**Kick-off: driverless pallet truck**

Our warehouse customers still send people to walk single pallets between goods-in, racking and packing. They want a driverless pallet truck that drives under a pallet, lifts it, carries it and sets it down. We plan 200 a year. It is a middle-priced product: cost matters, but downtime costs the customer more.

**Load.** 1,000 kg, centred 600 mm from the pallet's near end. Pallets are EN 13698-1, 1,200 x 800 mm, entered from the short end. Each has two openings 227.5 mm wide beside a 145 mm centre block, 100 mm high and open to the floor. Carry the pallet at least 50 mm clear of the floor, and lift it within 4 s.

**Size.** At most 1,700 mm long, 750 mm wide and 2,100 mm high, and 230 kg empty. It must turn round, laden, in a 2 m aisle.

**Travel.** 1.2 m/s laden. Floors are worn concrete with hollows up to 10 mm deep. Some sites have a 5% ramp, up to 3 m long, with a sharp foot.

**Finding its way.** No wires or marks in the floor. It must see all round over its own load, which stands up to 1.6 m high with its pallet.

**People.** They walk in the same aisles. Laden, it must stop from full speed within 0.8 m. ISO 3691-4 applies.

**Duty.** One 8-hour shift on a charge, about 100 pallets a shift, for ten years. It charges itself at a dock. Indoors, dry, 5 to 40 °C.

**Service.** A fitter must be able to change the battery or a drive on site without cutting or welding.

**Making it.** We have the usual shop of a truck builder: sheet metal, machining, welding, coating and assembly. Regular suppliers do castings, forgings, gears, springs, plastics, rubber, hydraulics and electronics.

---

**What the pallet leaves us**

Each opening runs from 72.5 to 300 mm off the centre line and is 100 mm high. Forks 190 mm wide, centred 195 mm out and 90 mm high when lowered, leave 10 mm above and 10 mm outside. Inside there are 27.5 mm, or 19.5 mm beside the gussets at the heel.

A counterbalanced truck fails on mass. With 1,150 mm forks, the 1,700 mm limit leaves 550 mm behind the heel. Balancing 1,000 kg at 600 mm from there takes over a tonne, against 230 kg allowed. So the truck stands on the floor under the load: two fixed legs with wheels, and forks that lift off them.

**Turning in a 2 m aisle**

One choice is a steered drive wheel in the head with fixed wheels at the tips. That truck pivots near the tips, and its front sweeps a radius of nearly 1.4 m. I put a driven wheel in each leg instead, about 860 mm behind the truck's front end, and steer by their difference in speed. The furthest point, the contact edge, then sweeps about 0.88 m, a 1.76 m circle.

The payload's centre is 90 mm behind the driven wheels, and the tip castors are 520 mm behind them. The tips therefore take 90/520 of 9.81 kN, or 1.7 kN, and the driven wheels 8.1 kN. The head castors are sprung, so that they do not lift the load off the drives.

**Driving 1,200 kg from inside a leg**

Rolling resistance at 3% is 353 N. Accelerating at 0.3 m/s² adds 360 N, 713 N in all. Each wheel has a 600 W servo of 1.91 N m, a 7:1 right-angle gearbox and a 30:21 gear train, 10:1 together. At 90% efficiency that is 17 N m. On a 40 mm radius, two wheels give 850 N steadily and 2,550 N at peak. The motor's 3,000 rpm gives 1.26 m/s. The 5% ramp needs 589 + 353 = 942 N, which is above the rating, but only for 3 m.

A gearbox on the wheel's own axis does not fit: 70 mm of tyre and 87 mm of gearbox exceed the 156 mm between the rails. So the motor lies along the leg and an idler bridges the distance. Pinion and wheel gear are 75.75 mm apart, which leaves about 5 mm between gearbox and tyre.

The axle runs in two 6204 bearings, good for an estimated 11,700 hours laden at full speed. That is enough for ten years of 250 shifts, 20,000 hours, if no more than 58% are run so. The pinion has two bearings of its own, so the gearbox shaft carries torque only.

**Keeping the wheel on a worn floor**

Gear case, bearing block and nose block form a closed frame that swings on two 15 mm trunnions, 290 mm from the wheel. Three degrees let the wheel drop 15 mm. A 285 N spring presses it down. On level floor the load pushes the nose block against a 20 mm bridge welded across the leg, so the spring never carries payload.

**One cylinder, level forks**

A cylinder under each fork tip would need 80 mm of stroke in less than 85 mm of height. One cylinder therefore stands in the head and lifts the heel. In each leg the rising heel turns a crank, a flat rod turns an equal crank near the tip, and its rollers carry the far end.

- Payload and carriage weigh about 10.3 kN. On a 40 mm bore (1,257 mm²) that is 8.2 MPa. The relief valve opens at 10.5 MPa.
- The pump's 1.9 l/min gives 25 mm/s, or 3.2 s for the stroke.
- In each leg the heel crank pulls the fork down as hard as the tip crank pushes it up, 752 mm further on. Moments about the cylinder give 4,905 x 682/752 = 4.4 kN at each tip crank's rollers, 4.6 kN with the carriage.
- The arm's reach is 128 mm and the lever's height 35.5 mm, so the rod pulls 16.6 kN. Its 15 x 18 mm section sees 61 MPa. Beside the eyes' holes, 2 x 7 x 15 mm see 79 MPa, or about 240 MPa with a notch factor of 3; S355 stands about 300 MPa in pulsing tension.

The linkage alone sets the forks' pitch. Two hooked bronze shoes and two plain pads guide the heel with 0.3 to 0.4 mm of play, so guide and linkage do not fight.

**Seeing over the load**

A lidar that matches the building's outline needs no floor marks. A lifted 1.6 m load tops out at 1.67 m, and the lidar's window starts at 1.80 m. It stands on an arch of 50 x 25 x 2 mm tube, bolted to the head's rear corners. A mast in the middle would stand over the cylinder and in the way of the hatch. The lidar's cables run inside the tube.

**Stopping for people**

The motors brake at 1.5 m/s², which takes 1,800 N. With 0.1 s of reaction, the truck stops in 0.12 + 0.48 = 0.6 m. The power-off brakes alone give 2 x 4 x 10/0.04 = 2,000 N.

An obstacle lidar on the hatch looks down by 12 degrees, with a stop field reaching 750 mm. Closer than 630 mm its plane passes over a lying person. So every head-first start creeps that distance at 0.1 m/s behind the contact edge. Forks first, speed is held to 0.3 m/s and infrared sensors in the tips watch the way.

**How the pieces are made at 200 a year**

- Chassis and forks are laser-cut S355, welded and powder-coated. New hole patterns cost no tooling.
- Forks are 5 mm channels, each pressed from one blank, with nose and tip welded on. Wear-plate tracks hang from 6 mm doublers that spread the roller load.
- Gear cases and bearing blocks are milled from 6061 plate. A casting would still need every bore machined.
- Gears are hobbed from 16MnCr5 and case-hardened.
- Covers are laser-cut sheet, bent where they wrap the head. The console is moulded ABS, because it covers the radio antennas and has ribs and a visor.

Motors, gearboxes, bearings, castors, cylinder, power pack, battery, sensors and switchgear are bought.

**Battery and cables**

The lithium iron phosphate battery holds 51.2 V x 40 Ah = 2.05 kWh and weighs 20 kg. Lead-acid at 35 Wh/kg would weigh 59 kg and take the truck to 239 kg. The charging bars in the front skirt stay dead until the dock has answered.

Only the motor and pallet-sensor cables cross a moving joint. The first have a free length for the swing, the second roll in a loop behind the heel plate. The lift hose joins two fixed units.

**Putting it together and taking it apart**

Drive modules are built on the bench and raised into the legs from below. Castors, guide rails and cylinder follow. The fork carriage, with its linkage hung in it, is lowered over the legs and pinned. Then come electrics, skirt, arch, battery, cover and hatch.

With the hatch off, the battery lifts out once it is unplugged and two strap screws are out. Two 30 mm square steel bars, 200 mm long, are to come with the truck; the model lacks them so far. With the forks raised and a bar under each, laid across the leg through the fork's lamp notches, the truck on stands, a jack under the sprung module and the motor unplugged, one stop screw and two trunnions release a drive module downward.

**Check against the brief**

- **Payload 1,000 kg:** met for pressure, rod and tip castors; the welds of cranks and fork doublers are to be tested. With both driven wheels over a hollow, each tip castor carries about 9.81 x 760/1,190/2 = 3.1 kN. The truck, heavier at the head, adds at most 1.96/4 = 0.5 kN, which makes 3.6 kN. A 300 kg type bears only 2.9 kN, so these are rated for 400 kg, or 3.9 kN, and have polyamide wheels. As fillets, the crank welds would see an estimated 140 MPa, and fillets stand only about 72 MPa for the 250,000 lifts needed (EN 1993-1-9, class 36). So they go through the full thickness and their roots are checked. That gives at least 1.4 times the throat, and 140/1.4 = 100 MPa, where class 71 stands 142. The doublers' fillets would see an estimated 100 MPa at 4 mm. They are 6 mm, which leaves 100 x 4/6 = 67 MPa. With the forks down they clear the edges of the leg's rails by only 0.7 mm, so along the rails they are ground flat, to no less than 6 mm. Whether both last is to be tested. But the cranks leave the forks' tips 2 mm of play sideways, which takes up those 0.7 mm: the doublers must be narrower, and their welds' stress worked out anew.
- **Pallet entry:** met on a flat floor, with only 10 mm to spare above and outside, so docking must be accurate. A pallet standing in a 10 mm hollow leaves nothing above the forks, a miss still to be tested. Lower forks need smaller driven wheels: can the buyer keep pallet places level?
- **Floor clearance 50 mm:** 80 - 10 = 70 mm at the heel; sag at the tip is to be tested.
- **Lift within 4 s:** met, 3.2 s.
- **Size:** met at 1,498 mm long, 677 mm wide over stop button and socket cap, and 1,866 mm high.
- **Mass:** met on paper, 200 kg.
- **Aisle:** met for the sweep, 1.76 m. Across the aisle, though, the contact edge stands 1,000 - 860 = 140 mm from the side, inside the stop field, which would latch. The new detectors need a shorter field for turning, with a speed to suit.
- **Speed:** met, 1.2 m/s.
- **Hollows 10 mm:** met for contact. In the hollow the wheel has only the spring's grip.
- **Ramp:** missed at the foot. A sharp 5% foot leaves the driven wheels 670 x 520/1,190 x 0.05 = 14.6 mm low, nearly the whole drop. The laden truck must roll through at 0.5 m/s or more, so head first only; if stopped there, it has to back out. To keep the drives gripping and braking here and in hollows, the head castors need 670 x 0.05 = 33.5 mm of soft travel, not 10, and head and legs more ground clearance: the legs' front ends stand 14 mm off the floor, and the ramp there is 550 x 0.05 = 27.5 mm high. Room for the heel cranks above it has yet to be found, and the truck's nod in a laden stop is to be tested.
- **No marks in the floor:** none needed; finding its way is to be tested on site.
- **All-round view:** met, with the window 130 mm above the lifted load. Two 8 mm guard rods beside the lidar's window would each shade about 5 degrees. So the guard is a low hoop in front of the housing and ends 6 mm below the window, which leaves that open to knocks: a guard clear of the beam has yet to be drawn.
- **Stop within 0.8 m:** 0.6 m by calculation on a level floor, and 0.73 m down the ramp on the brakes alone, at (2,000 - 589)/1,200 = 1.18 m/s²; longer where a hollow or the ramp's foot unloads the driven wheels; to be tested.
- **ISO 3691-4:** missed. The obstacle lidar and tip sensors carry no stated safety rating, and this is the largest risk. Detectors of performance level d (ISO 13849-1) must replace them. A lidar of that level is about twice as large, so its place on the hatch has to be worked out, and so has what fits the tips.
- **8 hours:** 220 W x 8 h = 1.76 kWh of 2.05. The mean draw is an estimate; to be tested. Once aged below 86% of its capacity, the battery no longer lasts the shift and must be changed. 100 pallets leave 288 s each, to be checked against each site's routes.
- **Ten years, and 5 to 40 °C:** to be tested.
- **Self-charging:** to be tested at the dock.
- **Service on site:** met for the battery, and for drives once the two bars come with the truck.
- **Cost:** not costed; to be worked out before release. The console's mould is the tool that 200 a year carries least easily.

**No release before it sees people and keeps its grip**

The changes still asked for above are not yet in the model that follows. Its release waits for the detectors, the head castors, the ground clearance of head and legs, the narrower doublers, the lidar's guard, the two bars for service, the tests of the crank and doubler welds, the costing and the buyer's answer on pallet places.

design.py (build123d, millimetres) builds the pieces and their assembly, and ends with product, the parts list, where each made piece names the folder of its shop programs. Its other words: bodies: what moves as one, the first standing still; joins: how the copies of a body hold; joints: a tree, each at 0 in the pose drawn; stops: copies that meet at the end of a range; loops: pins that close a linkage; couples: gears, screws, belts and cables; rolls: how it runs on the floor; springs: their two ends; cables: drawn only; order: each copy with the way it comes from, and how far; show: about six seconds of the product at work; along: threaded on before the wire is fixed; carries: the load of its use; yearly: how many are made in a year; spec: the ratings, loads, sizes and flows of such a product; drives: what moves each axis; tools: tool points with their payload. Part 1 of 4:

FILE: design.py
"""Laser-guided pallet AGV: a short head with a sensor arch, two legs that hold the drives, and forks that lift off them."""
from math import acos, asin, atan, cos, degrees, pi, radians, sin, sqrt, tan

from build123d import *

# The head faces -y, the forks point to +y, the arch legs' front faces are y = 0; right is +x.

SIDES = (1, -1)
PITCH = {3: 0.5, 4: 0.7, 5: 0.8, 6: 1, 8: 1.25, 10: 1.5, 12: 1.75}  # ISO 261 coarse
CLEAR = {3: 3.4, 4: 4.5, 5: 5.5, 6: 6.6, 8: 9, 10: 11}  # ISO 273 medium
SINK = 2.24  # ISO 10642 head over thread
LEAD_IN, PRESS, SLIP = 0.5, 0.02, 0.02  # chamfer at the mouth of a fit; what a pressed hole is under its size, and a sliding one over
EDGE_BREAK = 0.3  # on the cut edges that a hand meets
PANEL_HOLE = 22.3  # IEC 60947-5-1 push buttons

# Head: covers
HEAD_HALF, HEAD_TOP = 325, 330
FRONT_Y, FRONT_HALF, CORNER_Y, SIDE_END_Y, TOP_END_Y = -215, 190, -175, -2, 55
FACET = degrees(atan((CORNER_Y - FRONT_Y) / (HEAD_HALF - FRONT_HALF)))
COVER_T, COVER_R, COVER_Z = 2, 3, 120
DECK_Z = HEAD_TOP - COVER_T
SKIRT_T, SKIRT_R, SKIRT_Z, SKIRT_TOP, SKIRT_OUT = 3, 3, 25, 142, 2.5
SKIRT_IN = SKIRT_OUT + SKIRT_T
SKIRT_SCREW_Z, SKIRT_FRONT_X, SKIRT_SIDE_Y = 62, 150, (-148, -24)
LIGHT_Z, LIGHT_H, LIGHT_FRONT, LIGHT_SIDE, LENS_T, LENS_EAR = 104, 20, 100, 50, 7, 18
LIGHT_WINDOW_H = LIGHT_H + 1
LENS_SCREW = 10  # beyond each end of the window
EDGE_Z, EDGE_H, EDGE_T, EDGE_R, EDGE_END = 27, 25, 45, 9, 30  # the edge ends short of the head's corners
EDGE_SCREW_Z, EDGE_SCREW_X, EDGE_SCREW_RUN, EDGE_LEAD_X, EDGE_RAIL_T = 40, 60, 70, 90, 7
CONTACT_Z, CONTACT_GAP, BAR_L, BAR_H, BAR_T = 90, 24, 100, 8, 8
CONTACT_WINDOW = (112, 44)
BLOCK_SIZE, BLOCK_T, BLOCK_SCREWS, BAR_SCREWS, SLEEVE_D, BAR_WASHER_T = (140, 54), 10, (126, 36), 70, 7, 0.8
DOCK_X, DOCK_Z, DOCK_FACE, DOCK_SCREWS = -134, 101, (42, 28), 56
BUTTON_Y, STOP_Z, START_Z, SIDE_SCREW_Z = -76, 178, 214, 134
RELEASE_Y, SERVICE_Y, RELEASE_Z = -45, -90, 300  # the brake release key and the service socket, on the left side
HATCH_HALF, HATCH_Y, HATCH_T = 174, -184, 3
HATCH_TOP = HEAD_TOP + HATCH_T
OPENING_HALF, OPENING_Y = 153, -180
HATCH_SCREW_Y, COVER_SCREW_X = (-163, 20), 260

# Head: console, obstacle lidar and grab handle
CONSOLE_Y, CONSOLE_SIZE, CONSOLE_H, CONSOLE_R, CONSOLE_WALL, CONSOLE_DRAFT = 12, (172, 82), 68, 14, 3, 1.5
NOSE_HALF, NOSE_TIP_HALF, NOSE_Y, NOSE_ROOT_Y, NOSE_UNDER, NOSE_TIP_H = 49, 35, -161, -68, 46, 54
NOSE_R, NOSE_BROW_Y, NOSE_BROW_R, CONSOLE_EDGE_R = 16, -36, 50, 5
CONSOLE_FILLET = CONSOLE_WALL / 2  # in the corners between walls; half of it at the low ribs
CONSOLE_SCREWS, CONSOLE_EAR_W, ANTENNA_X, CONSOLE_LEAD_Y, HATCH_LEAD_D, RIB_X, RIB_Y, RIB_H = (184, 40), 10, 45, -45, 16, 22, -64, 17
SCANNER_Y, SCANNER_SCREWS = -135, 34
SCANNER_DIP = 12  # its plane comes down to a lying person, 200 high, 630 ahead of the safety edge
HANDLE_Y, HANDLE_D, HANDLE_HALF, HANDLE_R = -90, 12, 145, 18
HANDLE_BELOW, HANDLE_END, HANDLE_MID = 22, 19, 38

# Head frame
BASE_Z, BASE_T = 25, 8
TOOLING_HOLES = [(s * 200, -170) for s in SIDES]  # the base plate is screwed down by them while its edges are broken
FLOOR_Z = BASE_Z + BASE_T
WALL_Y, WALL_T, WALL_HALF = 38, 12, 300
WALL_BACK = WALL_Y + WALL_T
WALL_SLOT_HALF, WALL_SLOT_Z, WALL_WINDOW, WALL_WINDOW_Z = 42, 145, (130, 36), 62
PLATE_T = 8
BULKHEAD_X, BULKHEAD_Y = 156, -175
BAY_X = BULKHEAD_X + PLATE_T
DECK_SCREW_X = BULKHEAD_X + PLATE_T / 2
NOTCH_Y, BULKHEAD_WINDOW, BULKHEAD_WINDOWS, WINDOW_R = (-150, -40), (48, 50), [(6, 165), (6, 286)], 8
POST_T = 10
SHELF_Z, SHELF_X, SHELF_Y, SHELF_SLOT = 118, 316, -165, (222, 11, 100, 38)
SHELF_TOP = SHELF_Z + PLATE_T
LUG_SIZE, BATTERY_STOP_X = (24, 44), 100
SEAT_T, SEAT_HALF = 20, 55

# Arch
TUBE_W, TUBE_D, TUBE_WALL, TUBE_R = 25, 50, 2, 3
ARCH_X, ARCH_Y, ARCH_FOOT = HEAD_HALF - TUBE_W / 2, TUBE_D / 2, 25
KINK_Z, CROWN_RISE, CROWN_HALF, CROWN_R, LEAN = 905, 831, 149, 90, 4.7
SPLAY = degrees(atan((ARCH_X - CROWN_HALF) / CROWN_RISE))
ARCH_BOLT_Z, ARCH_SPARE_Z, ARCH_PLUG_D = (80, 190, 300), 395, 15
ARCH_LEAD_Y, ARCH_LEAD_Z, ARCH_LEAD_D, CROWN_LEAD_X, CROWN_LEAD_D = 18, 245, 16, 28, 12
LIDAR_Y, LIDAR_PLATE_Z, LIDAR_PLATE_T, LIDAR_SEAT_H = -108, 1726, 5, 19
LIDAR_Z = LIDAR_PLATE_Z + LIDAR_PLATE_T + LIDAR_SEAT_H
LIDAR_W, LIDAR_BODY_H, LIDAR_H, LIDAR_WINDOW_D = 106, 54, 116, 74  # R2000-type lidar
LIDAR_SEAM_Z, LIDAR_CAP_H, LIDAR_SEAM = 16, 12, 1  # the joints of its housing and of its window's cap
LIDAR_SCREWS, LIDAR_SEAT_L, LIDAR_SEAT_Y = (80, 60), 86, -10
GUARD_D, GUARD_HALF, GUARD_Y, GUARD_H, GUARD_R = 8, 58, -64, 68, 12  # a hoop in front of the lidar's housing, which ends below the window

# Forks: 580 over all and 90 high, for the 100 entry of an open 1200 pallet (EN 13698-1)
FORK_X, FORK_HALF, FORK_TOP, FORK_EDGE, FORK_T, FORK_R = 195, 95, 90, 20, 5, 10
FORK_UNDER = FORK_TOP - FORK_T
HEEL_Y, HEEL_T = 78, 12
HEEL_BACK = HEEL_Y + HEEL_T
HEEL_BOTTOM, HEEL_WING, HEEL_TOP, HEEL_SHOULDER, HEEL_EAR_W, HEEL_EAR_Z = 25, 210, 315, 150, 20, 50
GUSSET_T, GUSSET_ROOT, GUSSET_L, GUSSET_TIP_Z = 8, 60, 170, (45, 60)
TAPER_Y, TIP_Y, TIP_HALF = 1100, 1240, 68
FORK_SLOT, TIP_WINDOW_Y, TIP_WINDOW_D = (32, 822, 74, 44), 1156, 84
PIN_NOTCH, LAMP_NOTCH = 28, (44, 12)
SIGHT_SLOT = 20  # in the nose, open downward: the leg's tip sensor looks out at every height of the forks
DOUBLER_T, DOUBLER_HALF, DOUBLER_LAND, PLUG_WELD_D, PLUG_WELD_PITCH = 6, 76, 5, 14, 40  # under the deck, between the rails
LIFT = 80

# Legs
RAIL_IN, RAIL_Z, RAIL_TOP, RAIL_END = 78, 14, 80, 1105
RAIL_OUT = RAIL_IN + PLATE_T
LEG_TIE_T, LEG_TIE_L, LEG_TIE_Y = 4, 100, (200, 790, 1010)  # the floor is open under the whole drive module
TIP_PLATE_Y, TIP_PLATE_HALF = (1062, 1215), 52
NOSE_PLATE_T, NOSE_PLATE_H = 6, 36
TIP_SENSOR_X, TIP_SENSOR_Z, TIP_SENSOR_Y = 30, 50, 1233
LAMP_Y, LAMP_SCREWS = 1048, 60
CLIP_Y, CLIP_Z, CLIP_D, CLIP_H = (340, 490, 640), 64, 5, 6
LANE_X, LANE_Y, LANE_WINDOW, LANE_WINDOW_Z, LANE_T, LANE_R, LANE_RIM = 36, (190, 794, 968), (13, 24), 61.5, 4, 3, 3  # the cables' way between track plates and pull rod

# Lift
CYLINDER_Y, CYLINDER_BORE, CYLINDER_D, CYLINDER_H, CYLINDER_SCREWS = 8, 40, 50, 140, (76, 32)
CYLINDER_Z = FLOOR_Z + SEAT_T
PAD_Z, PAD_T, PAD_HALF, PAD_Y, CHEEK_T, CHEEK_Z = 200, 15, 38, -14, 10, 50
BALL_SEAT, BALL_SEAT_H = (10.5, 21), 6  # DIN 6319 C and D: the pad rocks on the piston rod
# Two hooked shoes, level with the pad, hold the heel to the guide rails; two plain pads below take its roll. The linkage alone sets its pitch.
GUIDE_X, GUIDE_Z, GUIDE_L, GUIDE_PITCH = 52, 180, 280, 60
GUIDE_FOOT, GUIDE_H, GUIDE_LIP = 20, 20, 10
GUIDE_HOLE_Z = [GUIDE_Z + GUIDE_PITCH * k for k in range(-2, 3)]
SHOE_X, SHOE_Z, SHOE_L, SHOE_SCREWS, SHOE_TAP = 82, (60, PAD_Z), 40, (0, 22), 16
SHOE_SIDE_PLAY, SHOE_PLAY, SHOE_FLARE = 0.4, 0.3, (6, 1.5)  # on each side: room for the warp of two weldments
PALLET_SENSOR_X, PALLET_SENSOR_Z, PALLET_SENSOR_SIZE, PALLET_SENSOR_SCREWS, PALLET_WINDOW_D = 250, 120, (20, 32, 12), (0, 25), 12  # it sees the pallet's deck, down or up
WALL_BUSH_X, WALL_BUSH_Z, WALL_BUSH_D = 222, 106, 14
# At its end of the stroke each switch has the heel's edge well past its face: the lower looks into a window, the upper into the middle of the fork's channel.
SWITCH_X, SWITCH_GAP, SWITCH_PAST, SWITCH_WINDOW, SWITCH_WINDOW_Z = (-272, -200), 3.8, 15, (36, 32), 180  # the gap is set unladen, the forks centred on the legs: a load bends the heel toward them
SWITCH_Z = (SWITCH_WINDOW_Z - SWITCH_WINDOW[1] / 2 + SWITCH_PAST, FORK_UNDER + LIFT - SWITCH_PAST)
SENSOR_D, SENSOR_PITCH, SENSOR_L = 12, 1, 45  # M12 x 1 barrel sensors
PIVOT_Y, PIVOT_Z, PIVOT_D = (110, 862), 32, 16
BOSS_D, BOSS_HALF, BOSS_BORE, BOSS_CHAMFER, BUSH_D, BUSH_L = 36, 77.5, 17, 1.5, 18, 20
ARM_L, ARM_T, ARM_RISE, LEVER_L, EAR_T, SADDLE_R = 130, 20, 23, 38, 6, BOSS_D / 2 + 3
ARM_ANGLE = degrees(asin(ARM_RISE / ARM_L))
SWING = degrees(asin((ARM_RISE + LIFT) / ARM_L)) - ARM_ANGLE
LEVER_ANGLE = 90 - SWING / 2
ARM_REACH, ARM_REACH_UP = ARM_L * cos(radians(ARM_ANGLE)), ARM_L * cos(radians(ARM_ANGLE + SWING))
LEVER_Y, LEVER_Z = LEVER_L * cos(radians(LEVER_ANGLE)), LEVER_L * sin(radians(LEVER_ANGLE))
ROLLER_D, ROLLER_BORE, ROLLER_W, ROLLER_X = 32, 12, 15, 18  # NATR 12 track roller
TRACK_T, TRACK_PLAY, TRACK_RIM = 12, 0.6, 11
TRACK_RUN = ARM_REACH - ARM_REACH_UP + 4
ROD_X, ROD_T, ROD_H, EYE_R, EYE_BLEND = 62, 15, 18, 16, 60  # 16.6 kN: 61 MPa in the shank
ROD_L, ROD_PIN_L = PIVOT_Y[1] - PIVOT_Y[0], ROD_T + 2 * EAR_T + 1
PIN_PLAY, PIN_HEAD_D, PIN_HEAD_T, PIN_TAIL = 0.03, 22, 4, 6

# Drive module, about the wheel's centre
# Gear case, bearing block and nose block are one closed frame, which swings on two trunnions. A spring presses its wheel into hollows of the floor;
# a load presses its nose against the leg's bridge.
WHEEL_Y, WHEEL_D, WHEEL_W, WHEEL_CROWN, HUB_D = 600, 80, 70, 0.6, 66
MODULE, BACKLASH, GEAR_W, GEAR_X = 1.5, 0.1, 14, -68.5
WHEEL_TEETH, IDLER_TEETH, PINION_TEETH, GEARBOX_RATIO = 30, 25, 21, 7
IDLER_RUN = MODULE * (WHEEL_TEETH + IDLER_TEETH) / 2
PINION_RUN = IDLER_RUN + MODULE * (IDLER_TEETH + PINION_TEETH) / 2
TRAIN_SLOPE = 7
IDLER_AT, PINION_AT = [(-run * cos(radians(TRAIN_SLOPE)), run * sin(radians(TRAIN_SLOPE))) for run in (IDLER_RUN, PINION_RUN)]
DRIVE_RATIO = GEARBOX_RATIO * WHEEL_TEETH / PINION_TEETH
FRAME_HALF, FRAME_IN, FRAME_TAIL, FRAME_NOSE = 76.5, 37, -310, 90
SWING_AT, DROOP = (-290, -4), 3  # the wheel drops 15
TRUNNION_D, TRUNNION_L, TRUNNION_IN, TRUNNION_TAP = 15, 22, 66, 16
SWING_BUSH_D, SWING_FLANGE_D, SWING_FLANGE_T = 17, 23, 1
DROOP_AT, DROOP_SLOT = (-150, 6), (30, 16)  # a screw's head in a slot of the rail, at its neutral axis, ends the drop
FRAME_BOLTS, FRAME_TAP, FRAME_BOLT_HEAD, RING_DOWEL_D, RING_DOWEL_L = [(54, -11), (78, -11)], 29, (14, 9), 12, 12
NOSE_BLOCK_Y, NOSE_BLOCK_Z = (44, 131), (-24, 2)
BRIDGE_Y, BRIDGE_T, BRIDGE_LANE, BRIDGE_OVER_CASE = 58, 20, (48, 55), 58
DRIVE_SPRING_Y, DRIVE_SPRING_Z, DRIVE_SPRING_D, DRIVE_SPRING_WIRE, DRIVE_SPRING_COILS, DRIVE_SPRING_FREE = 108, -20, 36, 3.5, 10, 120  # 285 N, which gives the empty truck 440 N on the wheel
SPRING_POCKET_D, SPRING_RECESS, SPRING_SEAT_RIM, DRAIN_D = 38, 4, 8, 6
DRIVE_SPRING_L = RAIL_TOP - PLATE_T + SPRING_RECESS - WHEEL_D / 2 - DRIVE_SPRING_Z
GEAR_COVER_T, GEAR_COVER_Y, GEAR_COVER_PLAY = 7, (-120, 44), 0.5  # the cover is let into the case
CASE_R, POCKET_DEPTH, POCKET_R, CASE_TAP, COVER_TAP = 6, 22.5, 6.5, 18, 11
COUNTERBORE_D, COUNTERBORE_Z = 9.5, POCKET_DEPTH + 5
CASE_X, CASE_FACE = -FRAME_HALF, -FRAME_IN
CASE_T = CASE_FACE - CASE_X
CASE_OUTLINE = [(FRAME_NOSE, -22), (FRAME_NOSE, 0), (14, 38), (-115, 38), (FRAME_TAIL, 12), (FRAME_TAIL, -18), (-20, -29.5), (20, -29.5)]  # its belly is a skid both ways
CASE_POCKET = [(25.5, -24.5), (25.5, 26), (10, 33.5), (-100, 33.5), (-100, -15), (-12, -25.5), (12, -25.5)]
CASE_COVER_SCREWS = [(35, 14), (35, -19), (-110, 27), (-110, -16)]
COVER_DOWEL_AT, COVER_DOWEL_D, COVER_DOWEL_L = (-110, 5), 6, 20  # with the idler's pin it sets the cover's bore in line with the case's
BEARING_BORE, BEARING_D, BEARING_W, BEARING_SPLIT, BEARING_SUNK, SHOULDER_D = 20, 47, 14, 28.6, 0.5, 41  # 6204
# The pinion runs between two bearings of its own, one in the case and one in the cover: 1.4 kN at most on either, of the 2.95 that it bears.
# The gearbox's shaft has play in the pinion, and gives it torque only.
PINION_BEARING_BORE, PINION_BEARING_D, PINION_BEARING_W, PINION_BEARING_SPLIT, PINION_SHOULDER_D, PINION_BEARING_X = 25, 37, 7, 28.8, 35, -51  # 6805
GEARBOX_PILOT, GEARBOX_CIRCLE, GEARBOX_SHAFT, GEARBOX_NECK = 40, 52, 14, 80  # size 60 planetary flange
MOTOR_X, MOTOR_W, MOTOR_L, MOTOR_PILOT, MOTOR_CIRCLE, MOTOR_SHAFT = 20, 60, 170, 50, 70, 14  # 60 servo flange
MOTOR_LEAD_X, MOTOR_LEAD_Z = 17, (18, 5)
IDLER_PIN_D, IDLER_PIN_L, NEEDLE_D, NEEDLE_W, IDLER_END_PLAY = 12, 36, 18, 12, 0.2  # HK 1212
IDLER_ASIDE = 6  # so far toward the wheel, the idler passes the pinion's outer bearing
BLOCK_X, BLOCK_STEP_X, BLOCK_BOSS_Y, BLOCK_LANE, BLOCK_R = FRAME_IN, 53, -42, 15, 11
BLOCK_OUTLINE = [(FRAME_NOSE, -23), (FRAME_NOSE, 0), (52, 0), (16, 32), (-24, 32), (BLOCK_BOSS_Y, BLOCK_LANE), (FRAME_TAIL, BLOCK_LANE), (FRAME_TAIL, -18), (-20, -28), (20, -28)]
END_FLOAT, AXLE_RELIEF = 0.4, (SHOULDER_D, 15)
WHEEL_GEAR_W = 13  # its teeth clear the case's floor when the axle has taken up its end float
JOURNAL_D, AXLE_SEAT_D, AXLE_COLLAR_D = BEARING_BORE + 0.01, 25, 28  # the journals are k5
WASHER_X, WASHER_D, WASHER_T, WASHER_RECESS = -70, 26, 3, (30, 4.5)
AXLE_END, AXLE_SHOULDER = WASHER_X + 0.3, CASE_FACE - BEARING_SUNK
WHEEL_KEY, GEAR_KEY, PINION_KEY = (8, 7, 50, 4), (6, 6, 18, 3.5), (5, 5, 25, 3)  # DIN 6885: width, height, length, depth in the shaft
GEAR_KEY_TURNS = (0, 180)  # the wheel gear is pressed on over two keys as long as its hub: 71 MPa under the brake and 91 at peak, if they bear as one and a half
PINION_HUB_D, PINION_PLAY, PINION_END_PLAY, GEARBOX_COLLAR, GEARBOX_SPIGOT = 27, 0.08, 0.3, (17, 5), 3

# Castors
CASTOR_X, CASTOR_Y, CASTOR_D, CASTOR_TRAIL, CASTOR_TRAVEL, CASTOR_SCREWS, CASTOR_WELL = 240, -70, 75, 32, 10, (84, 60), 144
CASTOR_PLATE_T, SWIVEL_DROP, SPRING_X, SPRING_Z, SPRING_L = 4, 10, 23, 47.5, 49.5
TIP_CASTOR_Y, TIP_CASTOR_D, TIP_CASTOR_TRAIL, TIP_CASTOR_SCREWS = 1120, 50, 22, (74, 74)
TIP_CASTOR_H, CASTOR_CROWN = RAIL_TOP - PLATE_T, 1.5  # crowned treads swivel without scrubbing

# Electrics and power pack
BATTERY_SIZE, BATTERY_Y, BATTERY_Z, BATTERY_PLAY = (294, 148, 240), -96, FLOOR_Z + 5, 1
BATTERY_TOP, BATTERY_HALF = BATTERY_Z + BATTERY_SIZE[2], BATTERY_SIZE[1] / 2 + BATTERY_PLAY
FOAM_X, FOAM_SIZE, FOAM_T = 110, (25, 140), 7  # the strap squeezes the foam to 5
STRAP_Y, STRAP_W, STRAP_T, STRAP_L = -119, 30, 5, 2 * DECK_SCREW_X + 14
TRAY_T, TRAY_Z, TRAY_H, TRAY_SCREW_Z = 3, 205, 136, (150, 260)
TRAY_FACE = BULKHEAD_Y - TRAY_T
BOARD_X, BOARD_SIZE, BOARD_T, BOARD_SCREWS, STANDOFF_L = -76, (150, 90), 1.6, (140, 52), 8
COMPUTER_X, COMPUTER_SCREWS = 80, (130, 70)
DRIVER_Y, DRIVER_Z, DRIVER_SCREWS = -95, 205, (90, 102)
CONVERTER_AT, CONVERTER_SCREWS = (-108, 232), (0, 88)
RELAY_AT, RELAY_SCREWS = (95, 160), (0, 122)
FUSE_AT, CONTROL_FUSE_AT, FUSE_SCREWS = (64, 286), (215, 215), (0, 44)
ISOLATOR_AT, ISOLATOR_SCREWS, KNOB_D, KNOB_OUT = (118, 286), (36, 60), 30, 19  # its knob lies flush in the hatch
CHARGE_SWITCH_AT, CHARGE_SWITCH_SCREWS = (240, 286), (0, 60)
RESISTOR_AT, RESISTOR_SCREWS = (270, 190), (0, 40)
CHOPPER_AT, CHOPPER_SCREWS = (-224, 288), (0, 68)  # the rear wall takes its heat
CONTACTOR_X, CONTACTOR_Y, CONTACTOR_SCREWS = 255, (-55, -113), (56, 0)
BUSBAR_Y, BUSBAR_SCREWS = -150, (68, 0)
SPEAKER_AT, SPEAKER_SCREWS, SOUND_HOLE_D = (105, 7), (42, 42), 7
PACK_X, PACK_Y, PACK_SCREWS, MOUNT_H = -256, -86, (94, 104), 15
FLANGE_T = 3


def grid(size, at=(0, 0)):
    """The corners of a rectangle of holes; a size of 0 gives a pair."""
    return [(at[0] + x, at[1] + y) for x in sorted({-size[0] / 2, size[0] / 2}) for y in sorted({-size[1] / 2, size[1] / 2})]


def square_on(circle, at=(0, 0)):
    """Four holes on a bolt circle, at 45 degrees."""
    return grid((circle / sqrt(2),) * 2, at)


def frame(origin, normal=(0, 0, 1), x_dir=None):
    """A place whose z is the normal."""
    return Plane(origin, x_dir=x_dir or ((1, 0, 0) if abs(normal[0]) < 0.5 else (0, 1, 0)), z_dir=normal).location


def on(place, spots, z=0):
    return [place * Pos(x, y, z) for x, y in spots]


def holes(places, d, depth=None):
    with Locations(*places):
        Hole(d / 2, depth)


def blind_taps(places, d, depth, pitch=None):
    """Blind threads; the core is drilled three pitches deeper."""
    pitch = pitch or PITCH[d]
    holes(places, d, depth)
    holes(places, round(d - pitch, 1), depth + 3 * pitch)


def seats(places, d, depth=None):
    """Reamed or bored holes, each with a lead-in."""
    holes(places, d, depth)
    with Locations(*places):
        Cone(d / 2, d / 2 + LEAD_IN, LEAD_IN, align=(Align.CENTER, Align.CENTER, Align.MAX), mode=Mode.SUBTRACT)


def both_faces(spots, z0, z1):
    return on(FLAT, spots, z1) + [p * OVER for p in on(FLAT, spots, z0)]


def countersinks(places, d):
    with Locations(*places):
        CounterSinkHole(CLEAR[d] / 2, SINK * d / 2, counter_sink_angle=90)


def circles(spots, d):
    with Locations(*spots):
        Circle(d / 2, mode=Mode.SUBTRACT)


def window(x, y, w, h, r):
    with Locations((x, y)):
        RectangleRounded(w, h, r, mode=Mode.SUBTRACT)


def outline(points, r=0):
    """A closed outline; its corners are rounded to r."""
    with BuildSketch() as sketch:
        with BuildLine():
            FilletPolyline(*points, radius=r, close=True) if r else Polyline(*points, close=True)
        make_face()
    return sketch.sketch if sketch.face().normal_at().Z > 0 else outline(points[::-1], r)


def mirrored(points):
    """The right half of an outline, and its image."""
    return points + [(-x, y) for x, y in points[::-1]]


def strip(points, t, r):
    """Section of bent sheet: points run round its outside, clockwise; r is the inside radius."""
    with BuildSketch() as sketch:
        with BuildLine():
            FilletPolyline(*points, radius=r + t)
            offset(amount=t, side=Side.RIGHT)
        make_face()
    return sketch.sketch


def turned(profile):
    """Half section about z, from (diameter, z) points."""
    return Plane.XZ * outline([(d / 2, z) for d, z in profile])


def crowned(bore, d, width, crown):
    """Half section of a wheel whose tread is an arc."""
    edge = d / 2 - crown
    with BuildSketch() as sketch:
        with BuildLine():
            Polyline((edge, width / 2), (bore / 2, width / 2), (bore / 2, -width / 2), (edge, -width / 2))
            ThreePointArc((edge, -width / 2), (d / 2, 0), (edge, width / 2))
        make_face()
        fillet(vertices().group_by(Axis.X)[-1], 2)
    return Plane.XZ * sketch.sketch


def slab(size, z0, z1, at=(0, 0), mode=Mode.ADD):
    with Locations((*at, (z0 + z1) / 2)):
        Box(*size, z1 - z0, mode=mode)


def drum(d, z0, z1, at=(0, 0), mode=Mode.ADD):
    with Locations((*at, (z0 + z1) / 2)):
        Cylinder(d / 2, z1 - z0, mode=mode)


def facet(run, inset):
    """A point on the head's right front facet: run from the corner, inset from the orange skin."""
    c, s = cos(radians(FACET)), sin(radians(FACET))
    return HEAD_HALF - run * c - inset * s, CORNER_Y - run * s + inset * c


def corner(inset):
    return facet(inset * tan(radians(45 - FACET / 2)), inset)


def half_plan(inset):
    """The right half of the head's plan, from the arch leg to the front."""
    return [(HEAD_HALF - inset, SIDE_END_Y), corner(inset), (FRONT_HALF - inset * tan(radians(FACET / 2)), FRONT_Y + inset)]


def round_corner(inset, extra):
    """The line of a corner light, longer by extra at each end."""
    return [(HEAD_HALF - inset, CORNER_Y + LIGHT_SIDE + extra), corner(inset), facet(LIGHT_FRONT + extra, inset)]


def on_facet(side, run, inset, z):
    """A place on a front facet, its normal pointing into the head."""
    x, y = facet(run, inset)
    return frame((side * x, y, z), (-side * sin(radians(FACET)), cos(radians(FACET)), 0), (0, 0, 1))


def lens_screws(side, inset, z):
    return [frame((side * (HEAD_HALF - inset), CORNER_Y + LIGHT_SIDE + LENS_SCREW, z), (-side, 0, 0)), on_facet(side, LIGHT_FRONT + LENS_SCREW, inset, z)]


def edge_screws(inset):
    return [frame((s * EDGE_SCREW_X, FRONT_Y + inset, EDGE_SCREW_Z), BACK) for s in SIDES] + [on_facet(s, EDGE_SCREW_RUN, inset, EDGE_SCREW_Z) for s in SIDES]


def side_screws(inset, z=SIDE_SCREW_Z):
    """One on each side, under the buttons, holds the cover's lower edge to the skirt."""
    return [frame((s * (HEAD_HALF - inset), BUTTON_Y, z), (s, 0, 0)) for s in SIDES]


def skirt_screws(inset):
    return [frame((s * SKIRT_FRONT_X, FRONT_Y + inset, SKIRT_SCREW_Z), FRONT) for s in SIDES] + [frame((s * (HEAD_HALF - inset), y, SKIRT_SCREW_Z), (s, 0, 0), (0, s, 0)) for s in SIDES for y in SKIRT_SIDE_Y]


def gear_outline(teeth):
    """Involute teeth of 20 degrees, one of them on +x."""
    pitch = MODULE * teeth / 2
    base, tip, root = pitch * cos(radians(20)), pitch + MODULE, pitch - 1.25 * MODULE
    involute = lambda r: tan(acos(base / r)) - acos(base / r)
    half = lambda r: (pi * MODULE / 2 - BACKLASH) / (2 * pitch) + involute(pitch) - involute(max(r, base))
    at = lambda r, a: (r * cos(a), r * sin(a))
    with BuildSketch() as sketch:
        with BuildLine():
            for k in range(teeth):
                a, step = 2 * pi * k / teeth, 2 * pi / teeth
                for way in (-1, 1):
                    Line(at(root, a + way * half(root)), at(max(base, root + 0.3), a + way * half(root + 0.3)))
                    ThreePointArc(at(max(base, root + 0.3), a + way * half(root + 0.3)), at(pitch, a + way * half(pitch)), at(tip, a + way * half(tip)))
                Line(at(tip, a - half(tip)), at(tip, a + half(tip)))
                Line(at(root, a + half(root)), at(root, a + step - half(root)))
        make_face()
    return sketch.sketch


def keyway_top(shaft, key):
    """From the axis to the floor of a hub's keyway, DIN 6885."""
    return shaft / 2 - key[3] + key[1] + 0.3


def hub_keyway(shaft, key, z0, z1, side=1):
    slab((keyway_top(shaft, key), key[0]), z0, z1, (side * keyway_top(shaft, key) / 2, 0), Mode.SUBTRACT)


def key_outline(shaft, key, z):
    """A parallel key's plan, on the floor of its seat in a shaft along z."""
    with BuildSketch(Plane((shaft / 2 - key[3], 0, z), x_dir=UP, z_dir=RIGHT)) as sketch:
        SlotOverall(key[2], key[0])
    return sketch.sketch


def gear_key_outline():
    """The plan of a gear key's seat, which runs out of the axle's end."""
    width, height, length, depth = GEAR_KEY
    return key_outline(BEARING_BORE, (width, height, length + width, depth), AXLE_END + (length - width) / 2)


UP, DOWN, RIGHT, LEFT, BACK, FRONT = (0, 0, 1), (0, 0, -1), (1, 0, 0), (-1, 0, 0), (0, 1, 0), (0, -1, 0)
FLAT, OVER = Location(), Rot(X=180)


# ---- Chassis weldment: flat plates, drawn as the laser cuts them

WALL_UNITS = [(CONVERTER_SCREWS, CONVERTER_AT), (RELAY_SCREWS, RELAY_AT), (FUSE_SCREWS, FUSE_AT), (ISOLATOR_SCREWS, ISOLATOR_AT), (FUSE_SCREWS, CONTROL_FUSE_AT),
              (CHARGE_SWITCH_SCREWS, CHARGE_SWITCH_AT), (RESISTOR_SCREWS, RESISTOR_AT), (CHOPPER_SCREWS, CHOPPER_AT)]
WALL_M4 = [p for screws, at in WALL_UNITS for p in grid(screws, at)]
WALL_BUSHES, LIFT_SWITCHES = [(s * WALL_BUSH_X, WALL_BUSH_Z) for s in SIDES], list(zip(SWITCH_X, SWITCH_Z))
GUIDE_SCREWS = [(s * GUIDE_X, z) for s in SIDES for z in GUIDE_HOLE_Z]


def make_rear_wall():
    with BuildPart() as part:
        with BuildSketch():
            add(outline([(WALL_HALF, RAIL_Z), (WALL_HALF, DECK_Z), (-WALL_HALF, DECK_Z), (-WALL_HALF, RAIL_Z)]))
            window(0, DECK_Z, 2 * WALL_SLOT_HALF, 2 * (DECK_Z - WALL_SLOT_Z), 12)  # the lift pad rises here
            for s in SIDES:
                window(s * FORK_X, WALL_WINDOW_Z, *WALL_WINDOW, WINDOW_R)  # cables from the legs
            circles(WALL_BUSHES, WALL_BUSH_D)
        extrude(amount=WALL_T)
        holes(on(FLAT, GUIDE_SCREWS), 8)
        holes(on(FLAT, WALL_M4), 4)
        holes(on(FLAT, LIFT_SWITCHES), SENSOR_D)
        blind_taps([frame((s * COVER_SCREW_X, DECK_Z, WALL_T / 2), BACK) for s in SIDES], 5, 11)
    return part.part


def make_base_plate():
    plan = half_plan(SKIRT_IN + 1)
    with BuildPart() as part:
        with BuildSketch():
            add(outline(mirrored([(WALL_HALF, WALL_Y), (WALL_HALF, SIDE_END_Y)] + plan)))
            fillet(vertices().filter_by_position(Axis.Y, FRONT_Y, SIDE_END_Y - 1), 6)
            circles(grid((2 * CASTOR_X, 0), (0, CASTOR_Y)), CASTOR_WELL)
        extrude(amount=BASE_T)
        sound_holes = [SPEAKER_AT] + [(SPEAKER_AT[0] + 13 * cos(k * pi / 3), SPEAKER_AT[1] + 13 * sin(k * pi / 3)) for k in range(6)]
        seats([p * OVER for p in on(FLAT, sound_holes + TOOLING_HOLES)], SOUND_HOLE_D)  # their mouths are chamfered on the underside
        holes(on(FLAT, grid(SPEAKER_SCREWS, SPEAKER_AT)), 4)
    return part.part


def make_bulkhead():
    with BuildPart() as part:
        with BuildSketch():
            add(outline([(BULKHEAD_Y, FLOOR_Z), (WALL_Y, FLOOR_Z), (WALL_Y, DECK_Z), (BULKHEAD_Y, DECK_Z)]))
            window(sum(NOTCH_Y) / 2, DECK_Z, NOTCH_Y[1] - NOTCH_Y[0], 2 * (DECK_Z - BATTERY_TOP), 8)  # battery strap and harness
            for at in BULKHEAD_WINDOWS:
                window(*at, *BULKHEAD_WINDOW, WINDOW_R)
        extrude(amount=PLATE_T)
        holes(on(FLAT, grid(DRIVER_SCREWS, (DRIVER_Y, DRIVER_Z))), 4)
        blind_taps([frame((y, DECK_Z, PLATE_T / 2), BACK) for y in HATCH_SCREW_Y] + [frame((STRAP_Y, BATTERY_TOP, PLATE_T / 2), BACK)], 5, 11)
        blind_taps([frame((BULKHEAD_Y, z, PLATE_T / 2), LEFT) for z in TRAY_SCREW_Z], 5, 11)
    return part.part


CONTACTOR_HOLES = [p for y in CONTACTOR_Y for p in grid(CONTACTOR_SCREWS, (CONTACTOR_X, y))]


def make_castor_shelf():  # serves both sides: power pack on the left, contactors on the right
    post_x = WALL_HALF - POST_T
    with BuildPart() as part:
        with BuildSketch():
            add(outline([(BAY_X, SHELF_Y), (SHELF_X, SHELF_Y), (SHELF_X, SIDE_END_Y - 2), (post_x, SIDE_END_Y - 2), (post_x, WALL_Y), (BAY_X, WALL_Y)]))
            window(*SHELF_SLOT, 8)
        extrude(amount=PLATE_T)
        holes(on(FLAT, grid(CASTOR_SCREWS, (CASTOR_X, CASTOR_Y))), 8)
        holes(on(FLAT, grid(PACK_SCREWS, (-PACK_X, PACK_Y))), 6)
        holes(on(FLAT, CONTACTOR_HOLES + grid(BUSBAR_SCREWS, (CONTACTOR_X, BUSBAR_Y))), 4)
    return part.part


def make_side_post():
    with BuildPart() as part:
        with BuildSketch():
            add(outline([(0, FLOOR_Z), (WALL_Y, FLOOR_Z), (WALL_Y, DECK_Z), (0, DECK_Z)]))
            circles([(ARCH_LEAD_Y, ARCH_LEAD_Z)], ARCH_LEAD_D + 1)  # clears the cable bush, which snaps into the arch leg
        extrude(amount=POST_T)
        holes(on(FLAT, [(ARCH_Y, z) for z in ARCH_BOLT_Z]), 8)
    return part.part


def make_lug():  # takes a skirt screw, or stops the battery
    with BuildPart() as part:
        with BuildSketch():
            with Locations((0, FLOOR_Z - SKIRT_SCREW_Z)):
                Rectangle(*LUG_SIZE, align=(Align.CENTER, Align.MIN))
            fillet(vertices().group_by(Axis.Y)[-1], 5)
        extrude(amount=PLATE_T)
        holes([FLAT], 6)
    return part.part


def make_cylinder_seat():
    with BuildPart() as part:
        with BuildSketch():
            add(outline(mirrored([(SEAT_HALF, WALL_Y - CYLINDER_Y), (SEAT_HALF, BATTERY_Y + BATTERY_HALF - CYLINDER_Y)])))
        extrude(amount=SEAT_T)
        holes(on(FLAT, grid(CYLINDER_SCREWS)), 8)
    return part.part


SWING_Y, SWING_Z = WHEEL_Y + SWING_AT[0], WHEEL_D / 2 + SWING_AT[1]


def leg_rail():
    """A leg's side, with the seats of the cranks' pins and of the drive module's bush."""
    with BuildPart() as part:
        with BuildSketch():
            add(outline([(WALL_BACK, RAIL_Z), (RAIL_END - 25, RAIL_Z), (RAIL_END, RAIL_Z + 25), (RAIL_END, RAIL_TOP), (WALL_BACK, RAIL_TOP)]))
            window(LAMP_Y, RAIL_Z, 22, 36, 4)
        extrude(amount=PLATE_T)
        seats(both_faces([(y, PIVOT_Z) for y in PIVOT_Y], 0, PLATE_T), PIVOT_D, PLATE_T)
        seats(both_faces([(SWING_Y, SWING_Z)], 0, PLATE_T), SWING_BUSH_D, PLATE_T)
    return part.part


def make_gear_rail():
    head = Vector(SWING_Y, SWING_Z) + (Vector(DROOP_AT) - Vector(SWING_AT)).rotate(Axis.Z, -DROOP)
    with BuildPart() as part:
        add(leg_rail())
        with BuildSketch():
            with Locations((head.X, head.Y + (DROOP_SLOT[0] - CAP_HEADS[8]) / 2)):
                SlotOverall(*DROOP_SLOT, rotation=90)
        extrude(amount=PLATE_T, mode=Mode.SUBTRACT)
    return part.part


CLIP_HOLES = [(y, CLIP_Z) for y in CLIP_Y]


def make_block_rail():
    with BuildPart() as part:
        add(leg_rail())
        holes(on(FLAT, CLIP_HOLES), CLIP_D)
    return part.part


def make_leg_bridge():  # joins the rails behind the wheel and takes the wheel's load; notched for gear case and pull rod
    (lane_x, lane_z), case_x, stop = BRIDGE_LANE, CASE_FACE + 2, WHEEL_D / 2 + NOSE_BLOCK_Z[1]
    with BuildPart() as part:
        with BuildSketch():
            add(outline([(-RAIL_IN, RAIL_TOP), (-RAIL_IN, BRIDGE_OVER_CASE), (case_x, BRIDGE_OVER_CASE), (case_x, stop), (RAIL_IN, stop), (RAIL_IN, lane_z), (lane_x, lane_z), (lane_x, RAIL_TOP)]))
            fillet(vertices().filter_by_position(Axis.X, case_x - 1, lane_x + 1), 3)
        extrude(amount=BRIDGE_T)
    return part.part


def make_spring_seat():
    rim, front = SPRING_POCKET_D / 2 + SPRING_SEAT_RIM, BRIDGE_Y + BRIDGE_T - DRIVE_SPRING_Y
    with BuildPart() as part:
        with BuildSketch():
            add(outline([(-RAIL_IN, front), (rim, front), (rim, rim), (-RAIL_IN, rim)]))
        extrude(amount=PLATE_T)
        holes([OVER], SPRING_POCKET_D, SPRING_RECESS)
    return part.part


def make_leg_tie():  # the last in each leg carries the tip lamp
    with BuildPart() as part:
        with BuildSketch():
            Rectangle(2 * RAIL_IN, LEG_TIE_L)
            circles([(0, 0)], 20)  # drain
        extrude(amount=LEG_TIE_T)
        holes(on(FLAT, grid((LAMP_SCREWS, 0), (0, LAMP_Y - LEG_TIE_Y[-1]))), 4)
    return part.part


def make_tip_plate():
    y0, y1 = (y - TIP_CASTOR_Y for y in TIP_PLATE_Y)
    with BuildPart() as part:
        with BuildSketch():
            add(outline(mirrored([(RAIL_IN, y0), (RAIL_IN, RAIL_END - TIP_CASTOR_Y), (TIP_PLATE_HALF, y1)])))
        extrude(amount=PLATE_T)
        holes(on(FLAT, grid(TIP_CASTOR_SCREWS)), 6)
    return part.part


def make_nose_plate():
    with BuildPart() as part:
        with BuildSketch():
            with Locations((0, TIP_CASTOR_H)):
                Rectangle(2 * TIP_PLATE_HALF - 8, NOSE_PLATE_H, align=(Align.CENTER, Align.MAX))
            fillet(vertices().group_by(Axis.Y)[0], 5)
        extrude(amount=NOSE_PLATE_T)
        holes([Pos(TIP_SENSOR_X, TIP_SENSOR_Z)], SENSOR_D)
    return part.part


def make_cable_guide():  # stands on a leg tie, and keeps the cables off the linkage
    with BuildPart() as part:
        with BuildSketch():
            add(outline(mirrored([(LANE_WINDOW[0] / 2 + LANE_RIM, z) for z in (RAIL_Z + LEG_TIE_T, LANE_WINDOW_Z + LANE_WINDOW[1] / 2 + LANE_RIM)])))
            fillet(vertices().group_by(Axis.Y)[-1], 5)
            window(0, LANE_WINDOW_Z, *LANE_WINDOW, LANE_R)
        extrude(amount=LANE_T)
    return part.part


# ---- Fork carriage weldment


FORK_SECTION = mirrored([(-FORK_HALF, FORK_EDGE), (-FORK_HALF, FORK_TOP)])


def make_fork():
    with BuildPart() as part:
        extrude(Plane.XZ.offset(-HEEL_Y) * strip(FORK_SECTION, FORK_T, FORK_R), TAPER_Y - HEEL_Y, dir=BACK)
        with BuildSketch(Plane.YZ):  # notches for the pivot pins and the tip lamp
            with Locations(*[(y, PIVOT_Z - PIN_NOTCH / 2) for y in PIVOT_Y]):
                SlotCenterToCenter(PIN_NOTCH, PIN_NOTCH, rotation=90)
            with Locations((LAMP_Y, FORK_EDGE)):
                RectangleRounded(LAMP_NOTCH[0], 2 * LAMP_NOTCH[1], 6)
        extrude(amount=FORK_HALF, both=True, mode=Mode.SUBTRACT)
        with BuildSketch(Plane.XY.offset(FORK_UNDER)):  # inspection window at the tip crank
            with Locations(FORK_SLOT[:2]):
                RectangleRounded(*FORK_SLOT[2:], 5)
        extrude(amount=FORK_T, mode=Mode.SUBTRACT)
    return part.part


TIP_PLAN = [(-FORK_HALF, 0), (-TIP_HALF, TIP_Y - TAPER_Y), (TIP_HALF, TIP_Y - TAPER_Y), (FORK_HALF, 0)]
NOSE_PLAN = mirrored([(-FORK_HALF, FORK_T * (FORK_HALF - TIP_HALF) / (TIP_Y - TAPER_Y)), TIP_PLAN[1]])  # the square-cut ends stay behind the fork's end


def make_fork_nose():
    with BuildPart() as part:
        extrude(strip(NOSE_PLAN, FORK_T, FORK_R), FORK_UNDER - FORK_EDGE, dir=UP)
        with BuildSketch(Plane.XZ.offset(TAPER_Y - TIP_Y)):
            with Locations((TIP_SENSOR_X, 0)):
                SlotCenterToCenter(2 * (TIP_SENSOR_Z - FORK_EDGE), SIGHT_SLOT, rotation=90)
        extrude(amount=FORK_T, mode=Mode.SUBTRACT)
    return part.part


def make_fork_tip():
    with BuildPart() as part:
        with BuildSketch():
            add(outline(TIP_PLAN))
            fillet(vertices().group_by(Axis.Y)[-1], FORK_R + FORK_T)
            circles([(0, TIP_WINDOW_Y - TAPER_Y)], TIP_WINDOW_D)
        extrude(amount=FORK_T)
    return part.part


SHOES = [(s * SHOE_X, z) for z in SHOE_Z for s in SIDES]  # the pads, then the hooked shoes
HEEL_SCREWS = [p for at in SHOES for p in grid(SHOE_SCREWS, at)]
PALLET_SENSORS = [(s * PALLET_SENSOR_X, PALLET_SENSOR_Z) for s in SIDES]
PALLET_SENSOR_HOLES = [p for at in PALLET_SENSORS for p in grid(PALLET_SENSOR_SCREWS, at)]


def make_heel_plate():  # it wraps each fork's end; the wings stop the pallet and guard the sensors, the high middle guards the slot in the rear wall
    inner, outer, ear = FORK_X - FORK_HALF, FORK_X + FORK_HALF, FORK_X + FORK_HALF + HEEL_EAR_W
    with BuildPart() as part:
        with BuildSketch():
            add(outline(mirrored([(inner, HEEL_BOTTOM), (inner, FORK_TOP), (outer, FORK_TOP), (outer, HEEL_EAR_Z), (ear, HEEL_EAR_Z), (ear, HEEL_WING), (HEEL_SHOULDER, HEEL_WING), (inner, HEEL_TOP)])))
            fillet(vertices().filter_by_position(Axis.Y, HEEL_WING - 1, HEEL_TOP + 1), 20)
            fillet(vertices().filter_by_position(Axis.Y, FORK_TOP - 1, FORK_TOP + 1), FORK_R + FORK_T)
            fillet([v for v in vertices().filter_by_position(Axis.Y, HEEL_EAR_Z - 1, HEEL_EAR_Z + 1) if abs(v.X) > outer + 1], 12)
            circles(PALLET_SENSORS, PALLET_WINDOW_D)
            window(SWITCH_X[0], SWITCH_WINDOW_Z, *SWITCH_WINDOW, 6)
        extrude(amount=HEEL_T)
        countersinks([p * OVER for p in on(FLAT, HEEL_SCREWS)], 8)
        holes(on(FLAT, PALLET_SENSOR_HOLES), 3)
    return part.part


def make_heel_gusset():  # lies on the fork's inner flange and bridges its notch
    root, tip = HEEL_BACK + GUSSET_ROOT, HEEL_BACK + GUSSET_L
    with BuildPart() as part:
        with BuildSketch():
            add(outline([(HEEL_BACK, HEEL_BOTTOM), (root, HEEL_BOTTOM), *[(tip, z) for z in GUSSET_TIP_Z], (root, FORK_TOP), (HEEL_BACK, FORK_TOP)]))
            fillet(vertices().group_by(Axis.X)[-1], 6)
        extrude(amount=GUSSET_T)
    return part.part


def make_lift_cheek():
    rib_y = WALL_BACK + 5
    with BuildPart() as part:
        with BuildSketch():
            add(outline([(HEEL_Y, CHEEK_Z), (HEEL_Y, PAD_Z), (PAD_Y + 6, PAD_Z), (PAD_Y + 6, PAD_Z - 14), (rib_y, WALL_SLOT_Z + 5), (rib_y, CHEEK_Z + 30)]))
        extrude(amount=CHEEK_T)
    return part.part


def make_lift_pad():
    with BuildPart() as part:
        with BuildSketch():
            add(outline(mirrored([(PAD_HALF, HEEL_Y - CYLINDER_Y), (PAD_HALF, PAD_Y - CYLINDER_Y)])))
            fillet(vertices().group_by(Axis.Y)[0], 5)
        extrude(amount=PAD_T)
        holes([FLAT], CLEAR[10])
    return part.part


TRACK_SLOT = ROLLER_D + TRACK_PLAY
TRACK_HALF, TRACK_TOP = (TRACK_RUN + TRACK_SLOT) / 2 + TRACK_RIM, FORK_UNDER - DOUBLER_T - PIVOT_Z - ARM_RISE


def make_deck_doubler():  # carries a pair of track plates' 4.6 kN out to the fork's bends, at about 67 MPa in the welds; welded all round with 6 mm fillets, ground flat along the rails, which they clear by 0.7, and through nine plug holes
    with BuildPart() as part:
        with BuildSketch():
            RectangleRounded(2 * DOUBLER_HALF, 2 * (TRACK_HALF + DOUBLER_LAND), 15)
            with GridLocations(PLUG_WELD_PITCH, PLUG_WELD_PITCH, 3, 3):
                Circle(PLUG_WELD_D / 2, mode=Mode.SUBTRACT)
        extrude(amount=DOUBLER_T)
    return part.part


def make_track_plate():
    with BuildPart() as part:
        with BuildSketch():
            add(outline(mirrored([(TRACK_HALF, TRACK_TOP), (TRACK_HALF, -TRACK_SLOT / 2 - TRACK_RIM)])))
            fillet(vertices().group_by(Axis.Y)[0], 20)
            SlotCenterToCenter(TRACK_RUN, TRACK_SLOT, mode=Mode.SUBTRACT)
        extrude(amount=TRACK_T)
    return part.part


# ---- Lift guide. Turned over, each piece serves the other side.

LIP_X = GUIDE_FOOT / 2 + GUIDE_LIP
SHOE_FACE = GUIDE_X + LIP_X + SHOE_SIDE_PLAY - SHOE_X  # about its screws; z runs from the heel plate toward the wall

SHOE_HOOK, SHOE_BACK, SHOE_H, GUIDE_PAD_H = SHOE_FACE - GUIDE_LIP + 0.6, 10, HEEL_Y - WALL_BACK - 1, 22
SHOE_SLOT_Z, SHOE_SLOT_HALF = HEEL_Y - WALL_BACK - GUIDE_H + GUIDE_LIP / 2, GUIDE_LIP / 2 + SHOE_PLAY


def make_guide_rail():
    half, under = GUIDE_FOOT / 2, GUIDE_H - GUIDE_LIP
    with BuildPart() as part:
        extrude(outline([(-half, 0), (half, 0), (half, under), (LIP_X, under), (LIP_X, GUIDE_H), (-half, GUIDE_H)]), GUIDE_L / 2, both=True)
        countersinks([frame((0, GUIDE_H, z - GUIDE_Z), BACK) for z in GUIDE_HOLE_Z], 8)
    return part.part


def shoe_wall(side):
    """One wall of the shoe's slot, flared at both ends, as (y, z) points."""
    run, flare = SHOE_FLARE
    return [(side * y, SHOE_SLOT_Z + side * (SHOE_SLOT_HALF + out)) for y, out in ((SHOE_L / 2, flare), (SHOE_L / 2 - run, 0), (run - SHOE_L / 2, 0), (-SHOE_L / 2, flare))]


def make_guide_shoe():
    with BuildPart() as part:
        slab((SHOE_BACK - SHOE_HOOK, SHOE_L), 0, SHOE_H, ((SHOE_BACK + SHOE_HOOK) / 2, 0))
        extrude(Plane.YZ.offset(SHOE_HOOK) * outline(shoe_wall(1) + shoe_wall(-1)), SHOE_FACE - SHOE_HOOK, mode=Mode.SUBTRACT)
        blind_taps(on(OVER, grid(SHOE_SCREWS)), 8, SHOE_TAP)
    return part.part


def make_guide_pad():
    (run, flare), end = SHOE_FLARE, SHOE_L / 2
    with BuildPart() as part:
        extrude(outline([(SHOE_BACK, -end), (SHOE_BACK, end), (SHOE_FACE + flare, end), (SHOE_FACE, end - run), (SHOE_FACE, run - end), (SHOE_FACE + flare, -end)]), GUIDE_PAD_H)
        holes(on(FLAT, grid(SHOE_SCREWS)), 8)
    return part.part


# ---- Lift linkage

BUSH_FREE_D, BUSH_ROUGH_D = BUSH_D + 2 * PRESS, BUSH_D - 0.2  # a wrapped bush is oversize until its H7 seat closes it


def make_crank_boss():
    with BuildPart() as part:
        drum(BOSS_D, -BOSS_HALF, BOSS_HALF)
        chamfer(edges().filter_by(GeomType.CIRCLE), BOSS_CHAMFER)  # leads it in between the rails
        holes([FLAT], BOSS_BORE)
        holes(both_faces([(0, 0)], -BOSS_HALF, BOSS_HALF), BUSH_ROUGH_D, BUSH_L + 3)
        seats(both_faces([(0, 0)], -BOSS_HALF, BOSS_HALF), BUSH_D, BUSH_L + 2)
    return part.part


def saddled_lever(length, end_r, t, bore):
    """A lever that sits on half of the boss."""
    with BuildPart() as part:
        with BuildSketch():
            with BuildLine():
                Polyline((length, end_r), (0, SADDLE_R), (0, -SADDLE_R), (length, -end_r))
                ThreePointArc((length, -end_r), (length + end_r, 0), (length, end_r))
            make_face()
            circles([(0, 0)], BOSS_D)
        extrude(amount=t, dir=UP)
        seats(both_faces([(length, 0)], 0, t), bore, t)
    return part.part


def make_crank_arm():
    return saddled_lever(ARM_L, 13, ARM_T, ROLLER_BORE)


def make_crank_ear():
    return saddled_lever(LEVER_L, 15, EAR_T, PIVOT_D - 2 * PRESS)


E_CLIPS = {12: (23, 1.3), 9: (18.5, 1.1)}  # DIN 6799 by groove: outside, thickness
PIVOT_CLIP, ROLLER_CLIP = E_CLIPS
GROOVE_W = {d: t + 0.05 for d, (_, t) in E_CLIPS.items()}
PIVOT_GROOVE = 2 * RAIL_OUT + 1
PIVOT_L = 2 * RAIL_OUT + PIN_TAIL
ROLLER_GROOVE = ROLLER_X + ROLLER_W / 2 + 0.1
ROLLER_PIN_HALF = ROLLER_X + ROLLER_W / 2 + 4


def clip_groove(d, z, shaft):
    """A groove for an E-clip, from z upward."""
    revolve(turned([(d, z), (shaft + 1, z), (shaft + 1, z + GROOVE_W[d]), (d, z + GROOVE_W[d])]), Axis.Z, mode=Mode.SUBTRACT)


def make_pivot_pin():
    d = PIVOT_D - PIN_PLAY
    with BuildPart() as part:
        revolve(turned([(0, -PIN_HEAD_T), (PIN_HEAD_D, -PIN_HEAD_T), (PIN_HEAD_D, 0), (d, 0), (d, PIVOT_L - 1), (d - 2, PIVOT_L), (0, PIVOT_L)]), Axis.Z)
        clip_groove(PIVOT_CLIP, PIVOT_GROOVE, d)
    return part.part


def make_roller_pin():
    d, half = ROLLER_BORE - PIN_PLAY, ROLLER_PIN_HALF
    with BuildPart() as part:
        revolve(turned([(0, -half), (d - 1, -half), (d, 0.5 - half), (d, half - 0.5), (d - 1, half), (0, half)]), Axis.Z)
        clip_groove(ROLLER_CLIP, ROLLER_GROOVE, d)
        clip_groove(ROLLER_CLIP, -ROLLER_GROOVE - GROOVE_W[ROLLER_CLIP], d)
    return part.part


def make_pull_rod():  # one flat bar, with no thread or notch between its eyes
    eyes = grid((ROD_L, 0))
    with BuildPart() as part:
        with BuildSketch():
            Rectangle(ROD_L, ROD_H)
            with Locations(*eyes):
                Circle(EYE_R)
            fillet(vertices().filter_by_position(Axis.X, 1 - ROD_L / 2, ROD_L / 2 - 1).filter_by(lambda v: abs(v.Y) > 1), EYE_BLEND)
        extrude(amount=ROD_T)
        seats(both_faces(eyes, 0, ROD_T), BUSH_D, ROD_T)
    return part.part


# ---- Drive module; z of axle, hub and tyre runs along the axle, from the wheel's middle, and that of the gears from the outer face of their teeth

BLOCK_L, BLOCK_STEP = FRAME_HALF - BLOCK_X, BLOCK_STEP_X - BLOCK_X
CASE_RECESS, BLOCK_RECESS, RING_RECESS = -TRUNNION_IN - CASE_X, FRAME_HALF - TRUNNION_IN, RING_DOWEL_L / 2 + 0.5
PILOT_DEPTH, PINION_SEAT_DEPTH = GEARBOX_SPIGOT + 1, CASE_FACE - PINION_BEARING_X


def cover_span(play=0):
    """The stretch of the case that the cover takes."""
    y0, y1 = GEAR_COVER_Y[0] + play, GEAR_COVER_Y[1] - play
    return outline([(y0, -WHEEL_D), (y1, -WHEEL_D), (y1, WHEEL_D), (y0, WHEEL_D)])


def make_gear_case():
    with BuildPart() as part:
        extrude(outline(CASE_OUTLINE, CASE_R), CASE_T)
        extrude(cover_span(), GEAR_COVER_T, mode=Mode.SUBTRACT)
        extrude(outline(CASE_POCKET, POCKET_R), POCKET_DEPTH, mode=Mode.SUBTRACT)
        seats([Pos(Z=CASE_T)], BEARING_D - PRESS, BEARING_SUNK + BEARING_W)
        holes([FLAT], SHOULDER_D)
        seats([Pos(*PINION_AT, CASE_T)], GEARBOX_PILOT + SLIP, PILOT_DEPTH)
        seats([Pos(*PINION_AT, CASE_T - PILOT_DEPTH)], PINION_BEARING_D + SLIP, PINION_SEAT_DEPTH - PILOT_DEPTH)
        holes([Pos(*PINION_AT)], PINION_SHOULDER_D)
        seats([Pos(*COVER_DOWEL_AT, GEAR_COVER_T) * OVER], COVER_DOWEL_D - PRESS)
        seats([Pos(*IDLER_AT, POCKET_DEPTH) * OVER], IDLER_PIN_D - PRESS)
        holes(on(FLAT, square_on(GEARBOX_CIRCLE, PINION_AT)), CLEAR[5])
        holes(on(FLAT, square_on(GEARBOX_CIRCLE, PINION_AT)), COUNTERBORE_D, COUNTERBORE_Z)
        blind_taps([Pos(*DROOP_AT) * OVER], 8, CASE_TAP)
        blind_taps([p * OVER for p in on(FLAT, CASE_COVER_SCREWS, GEAR_COVER_T)], 4, COVER_TAP)
        seats([Pos(*SWING_AT) * OVER], TRUNNION_D + SLIP, CASE_RECESS)
        blind_taps([Pos(*SWING_AT, CASE_RECESS) * OVER], 5, TRUNNION_TAP)
        seats(on(FLAT, FRAME_BOLTS, CASE_T), RING_DOWEL_D + SLIP, RING_RECESS)
        blind_taps(on(FLAT, FRAME_BOLTS, CASE_T), 8, FRAME_TAP)
    return part.part
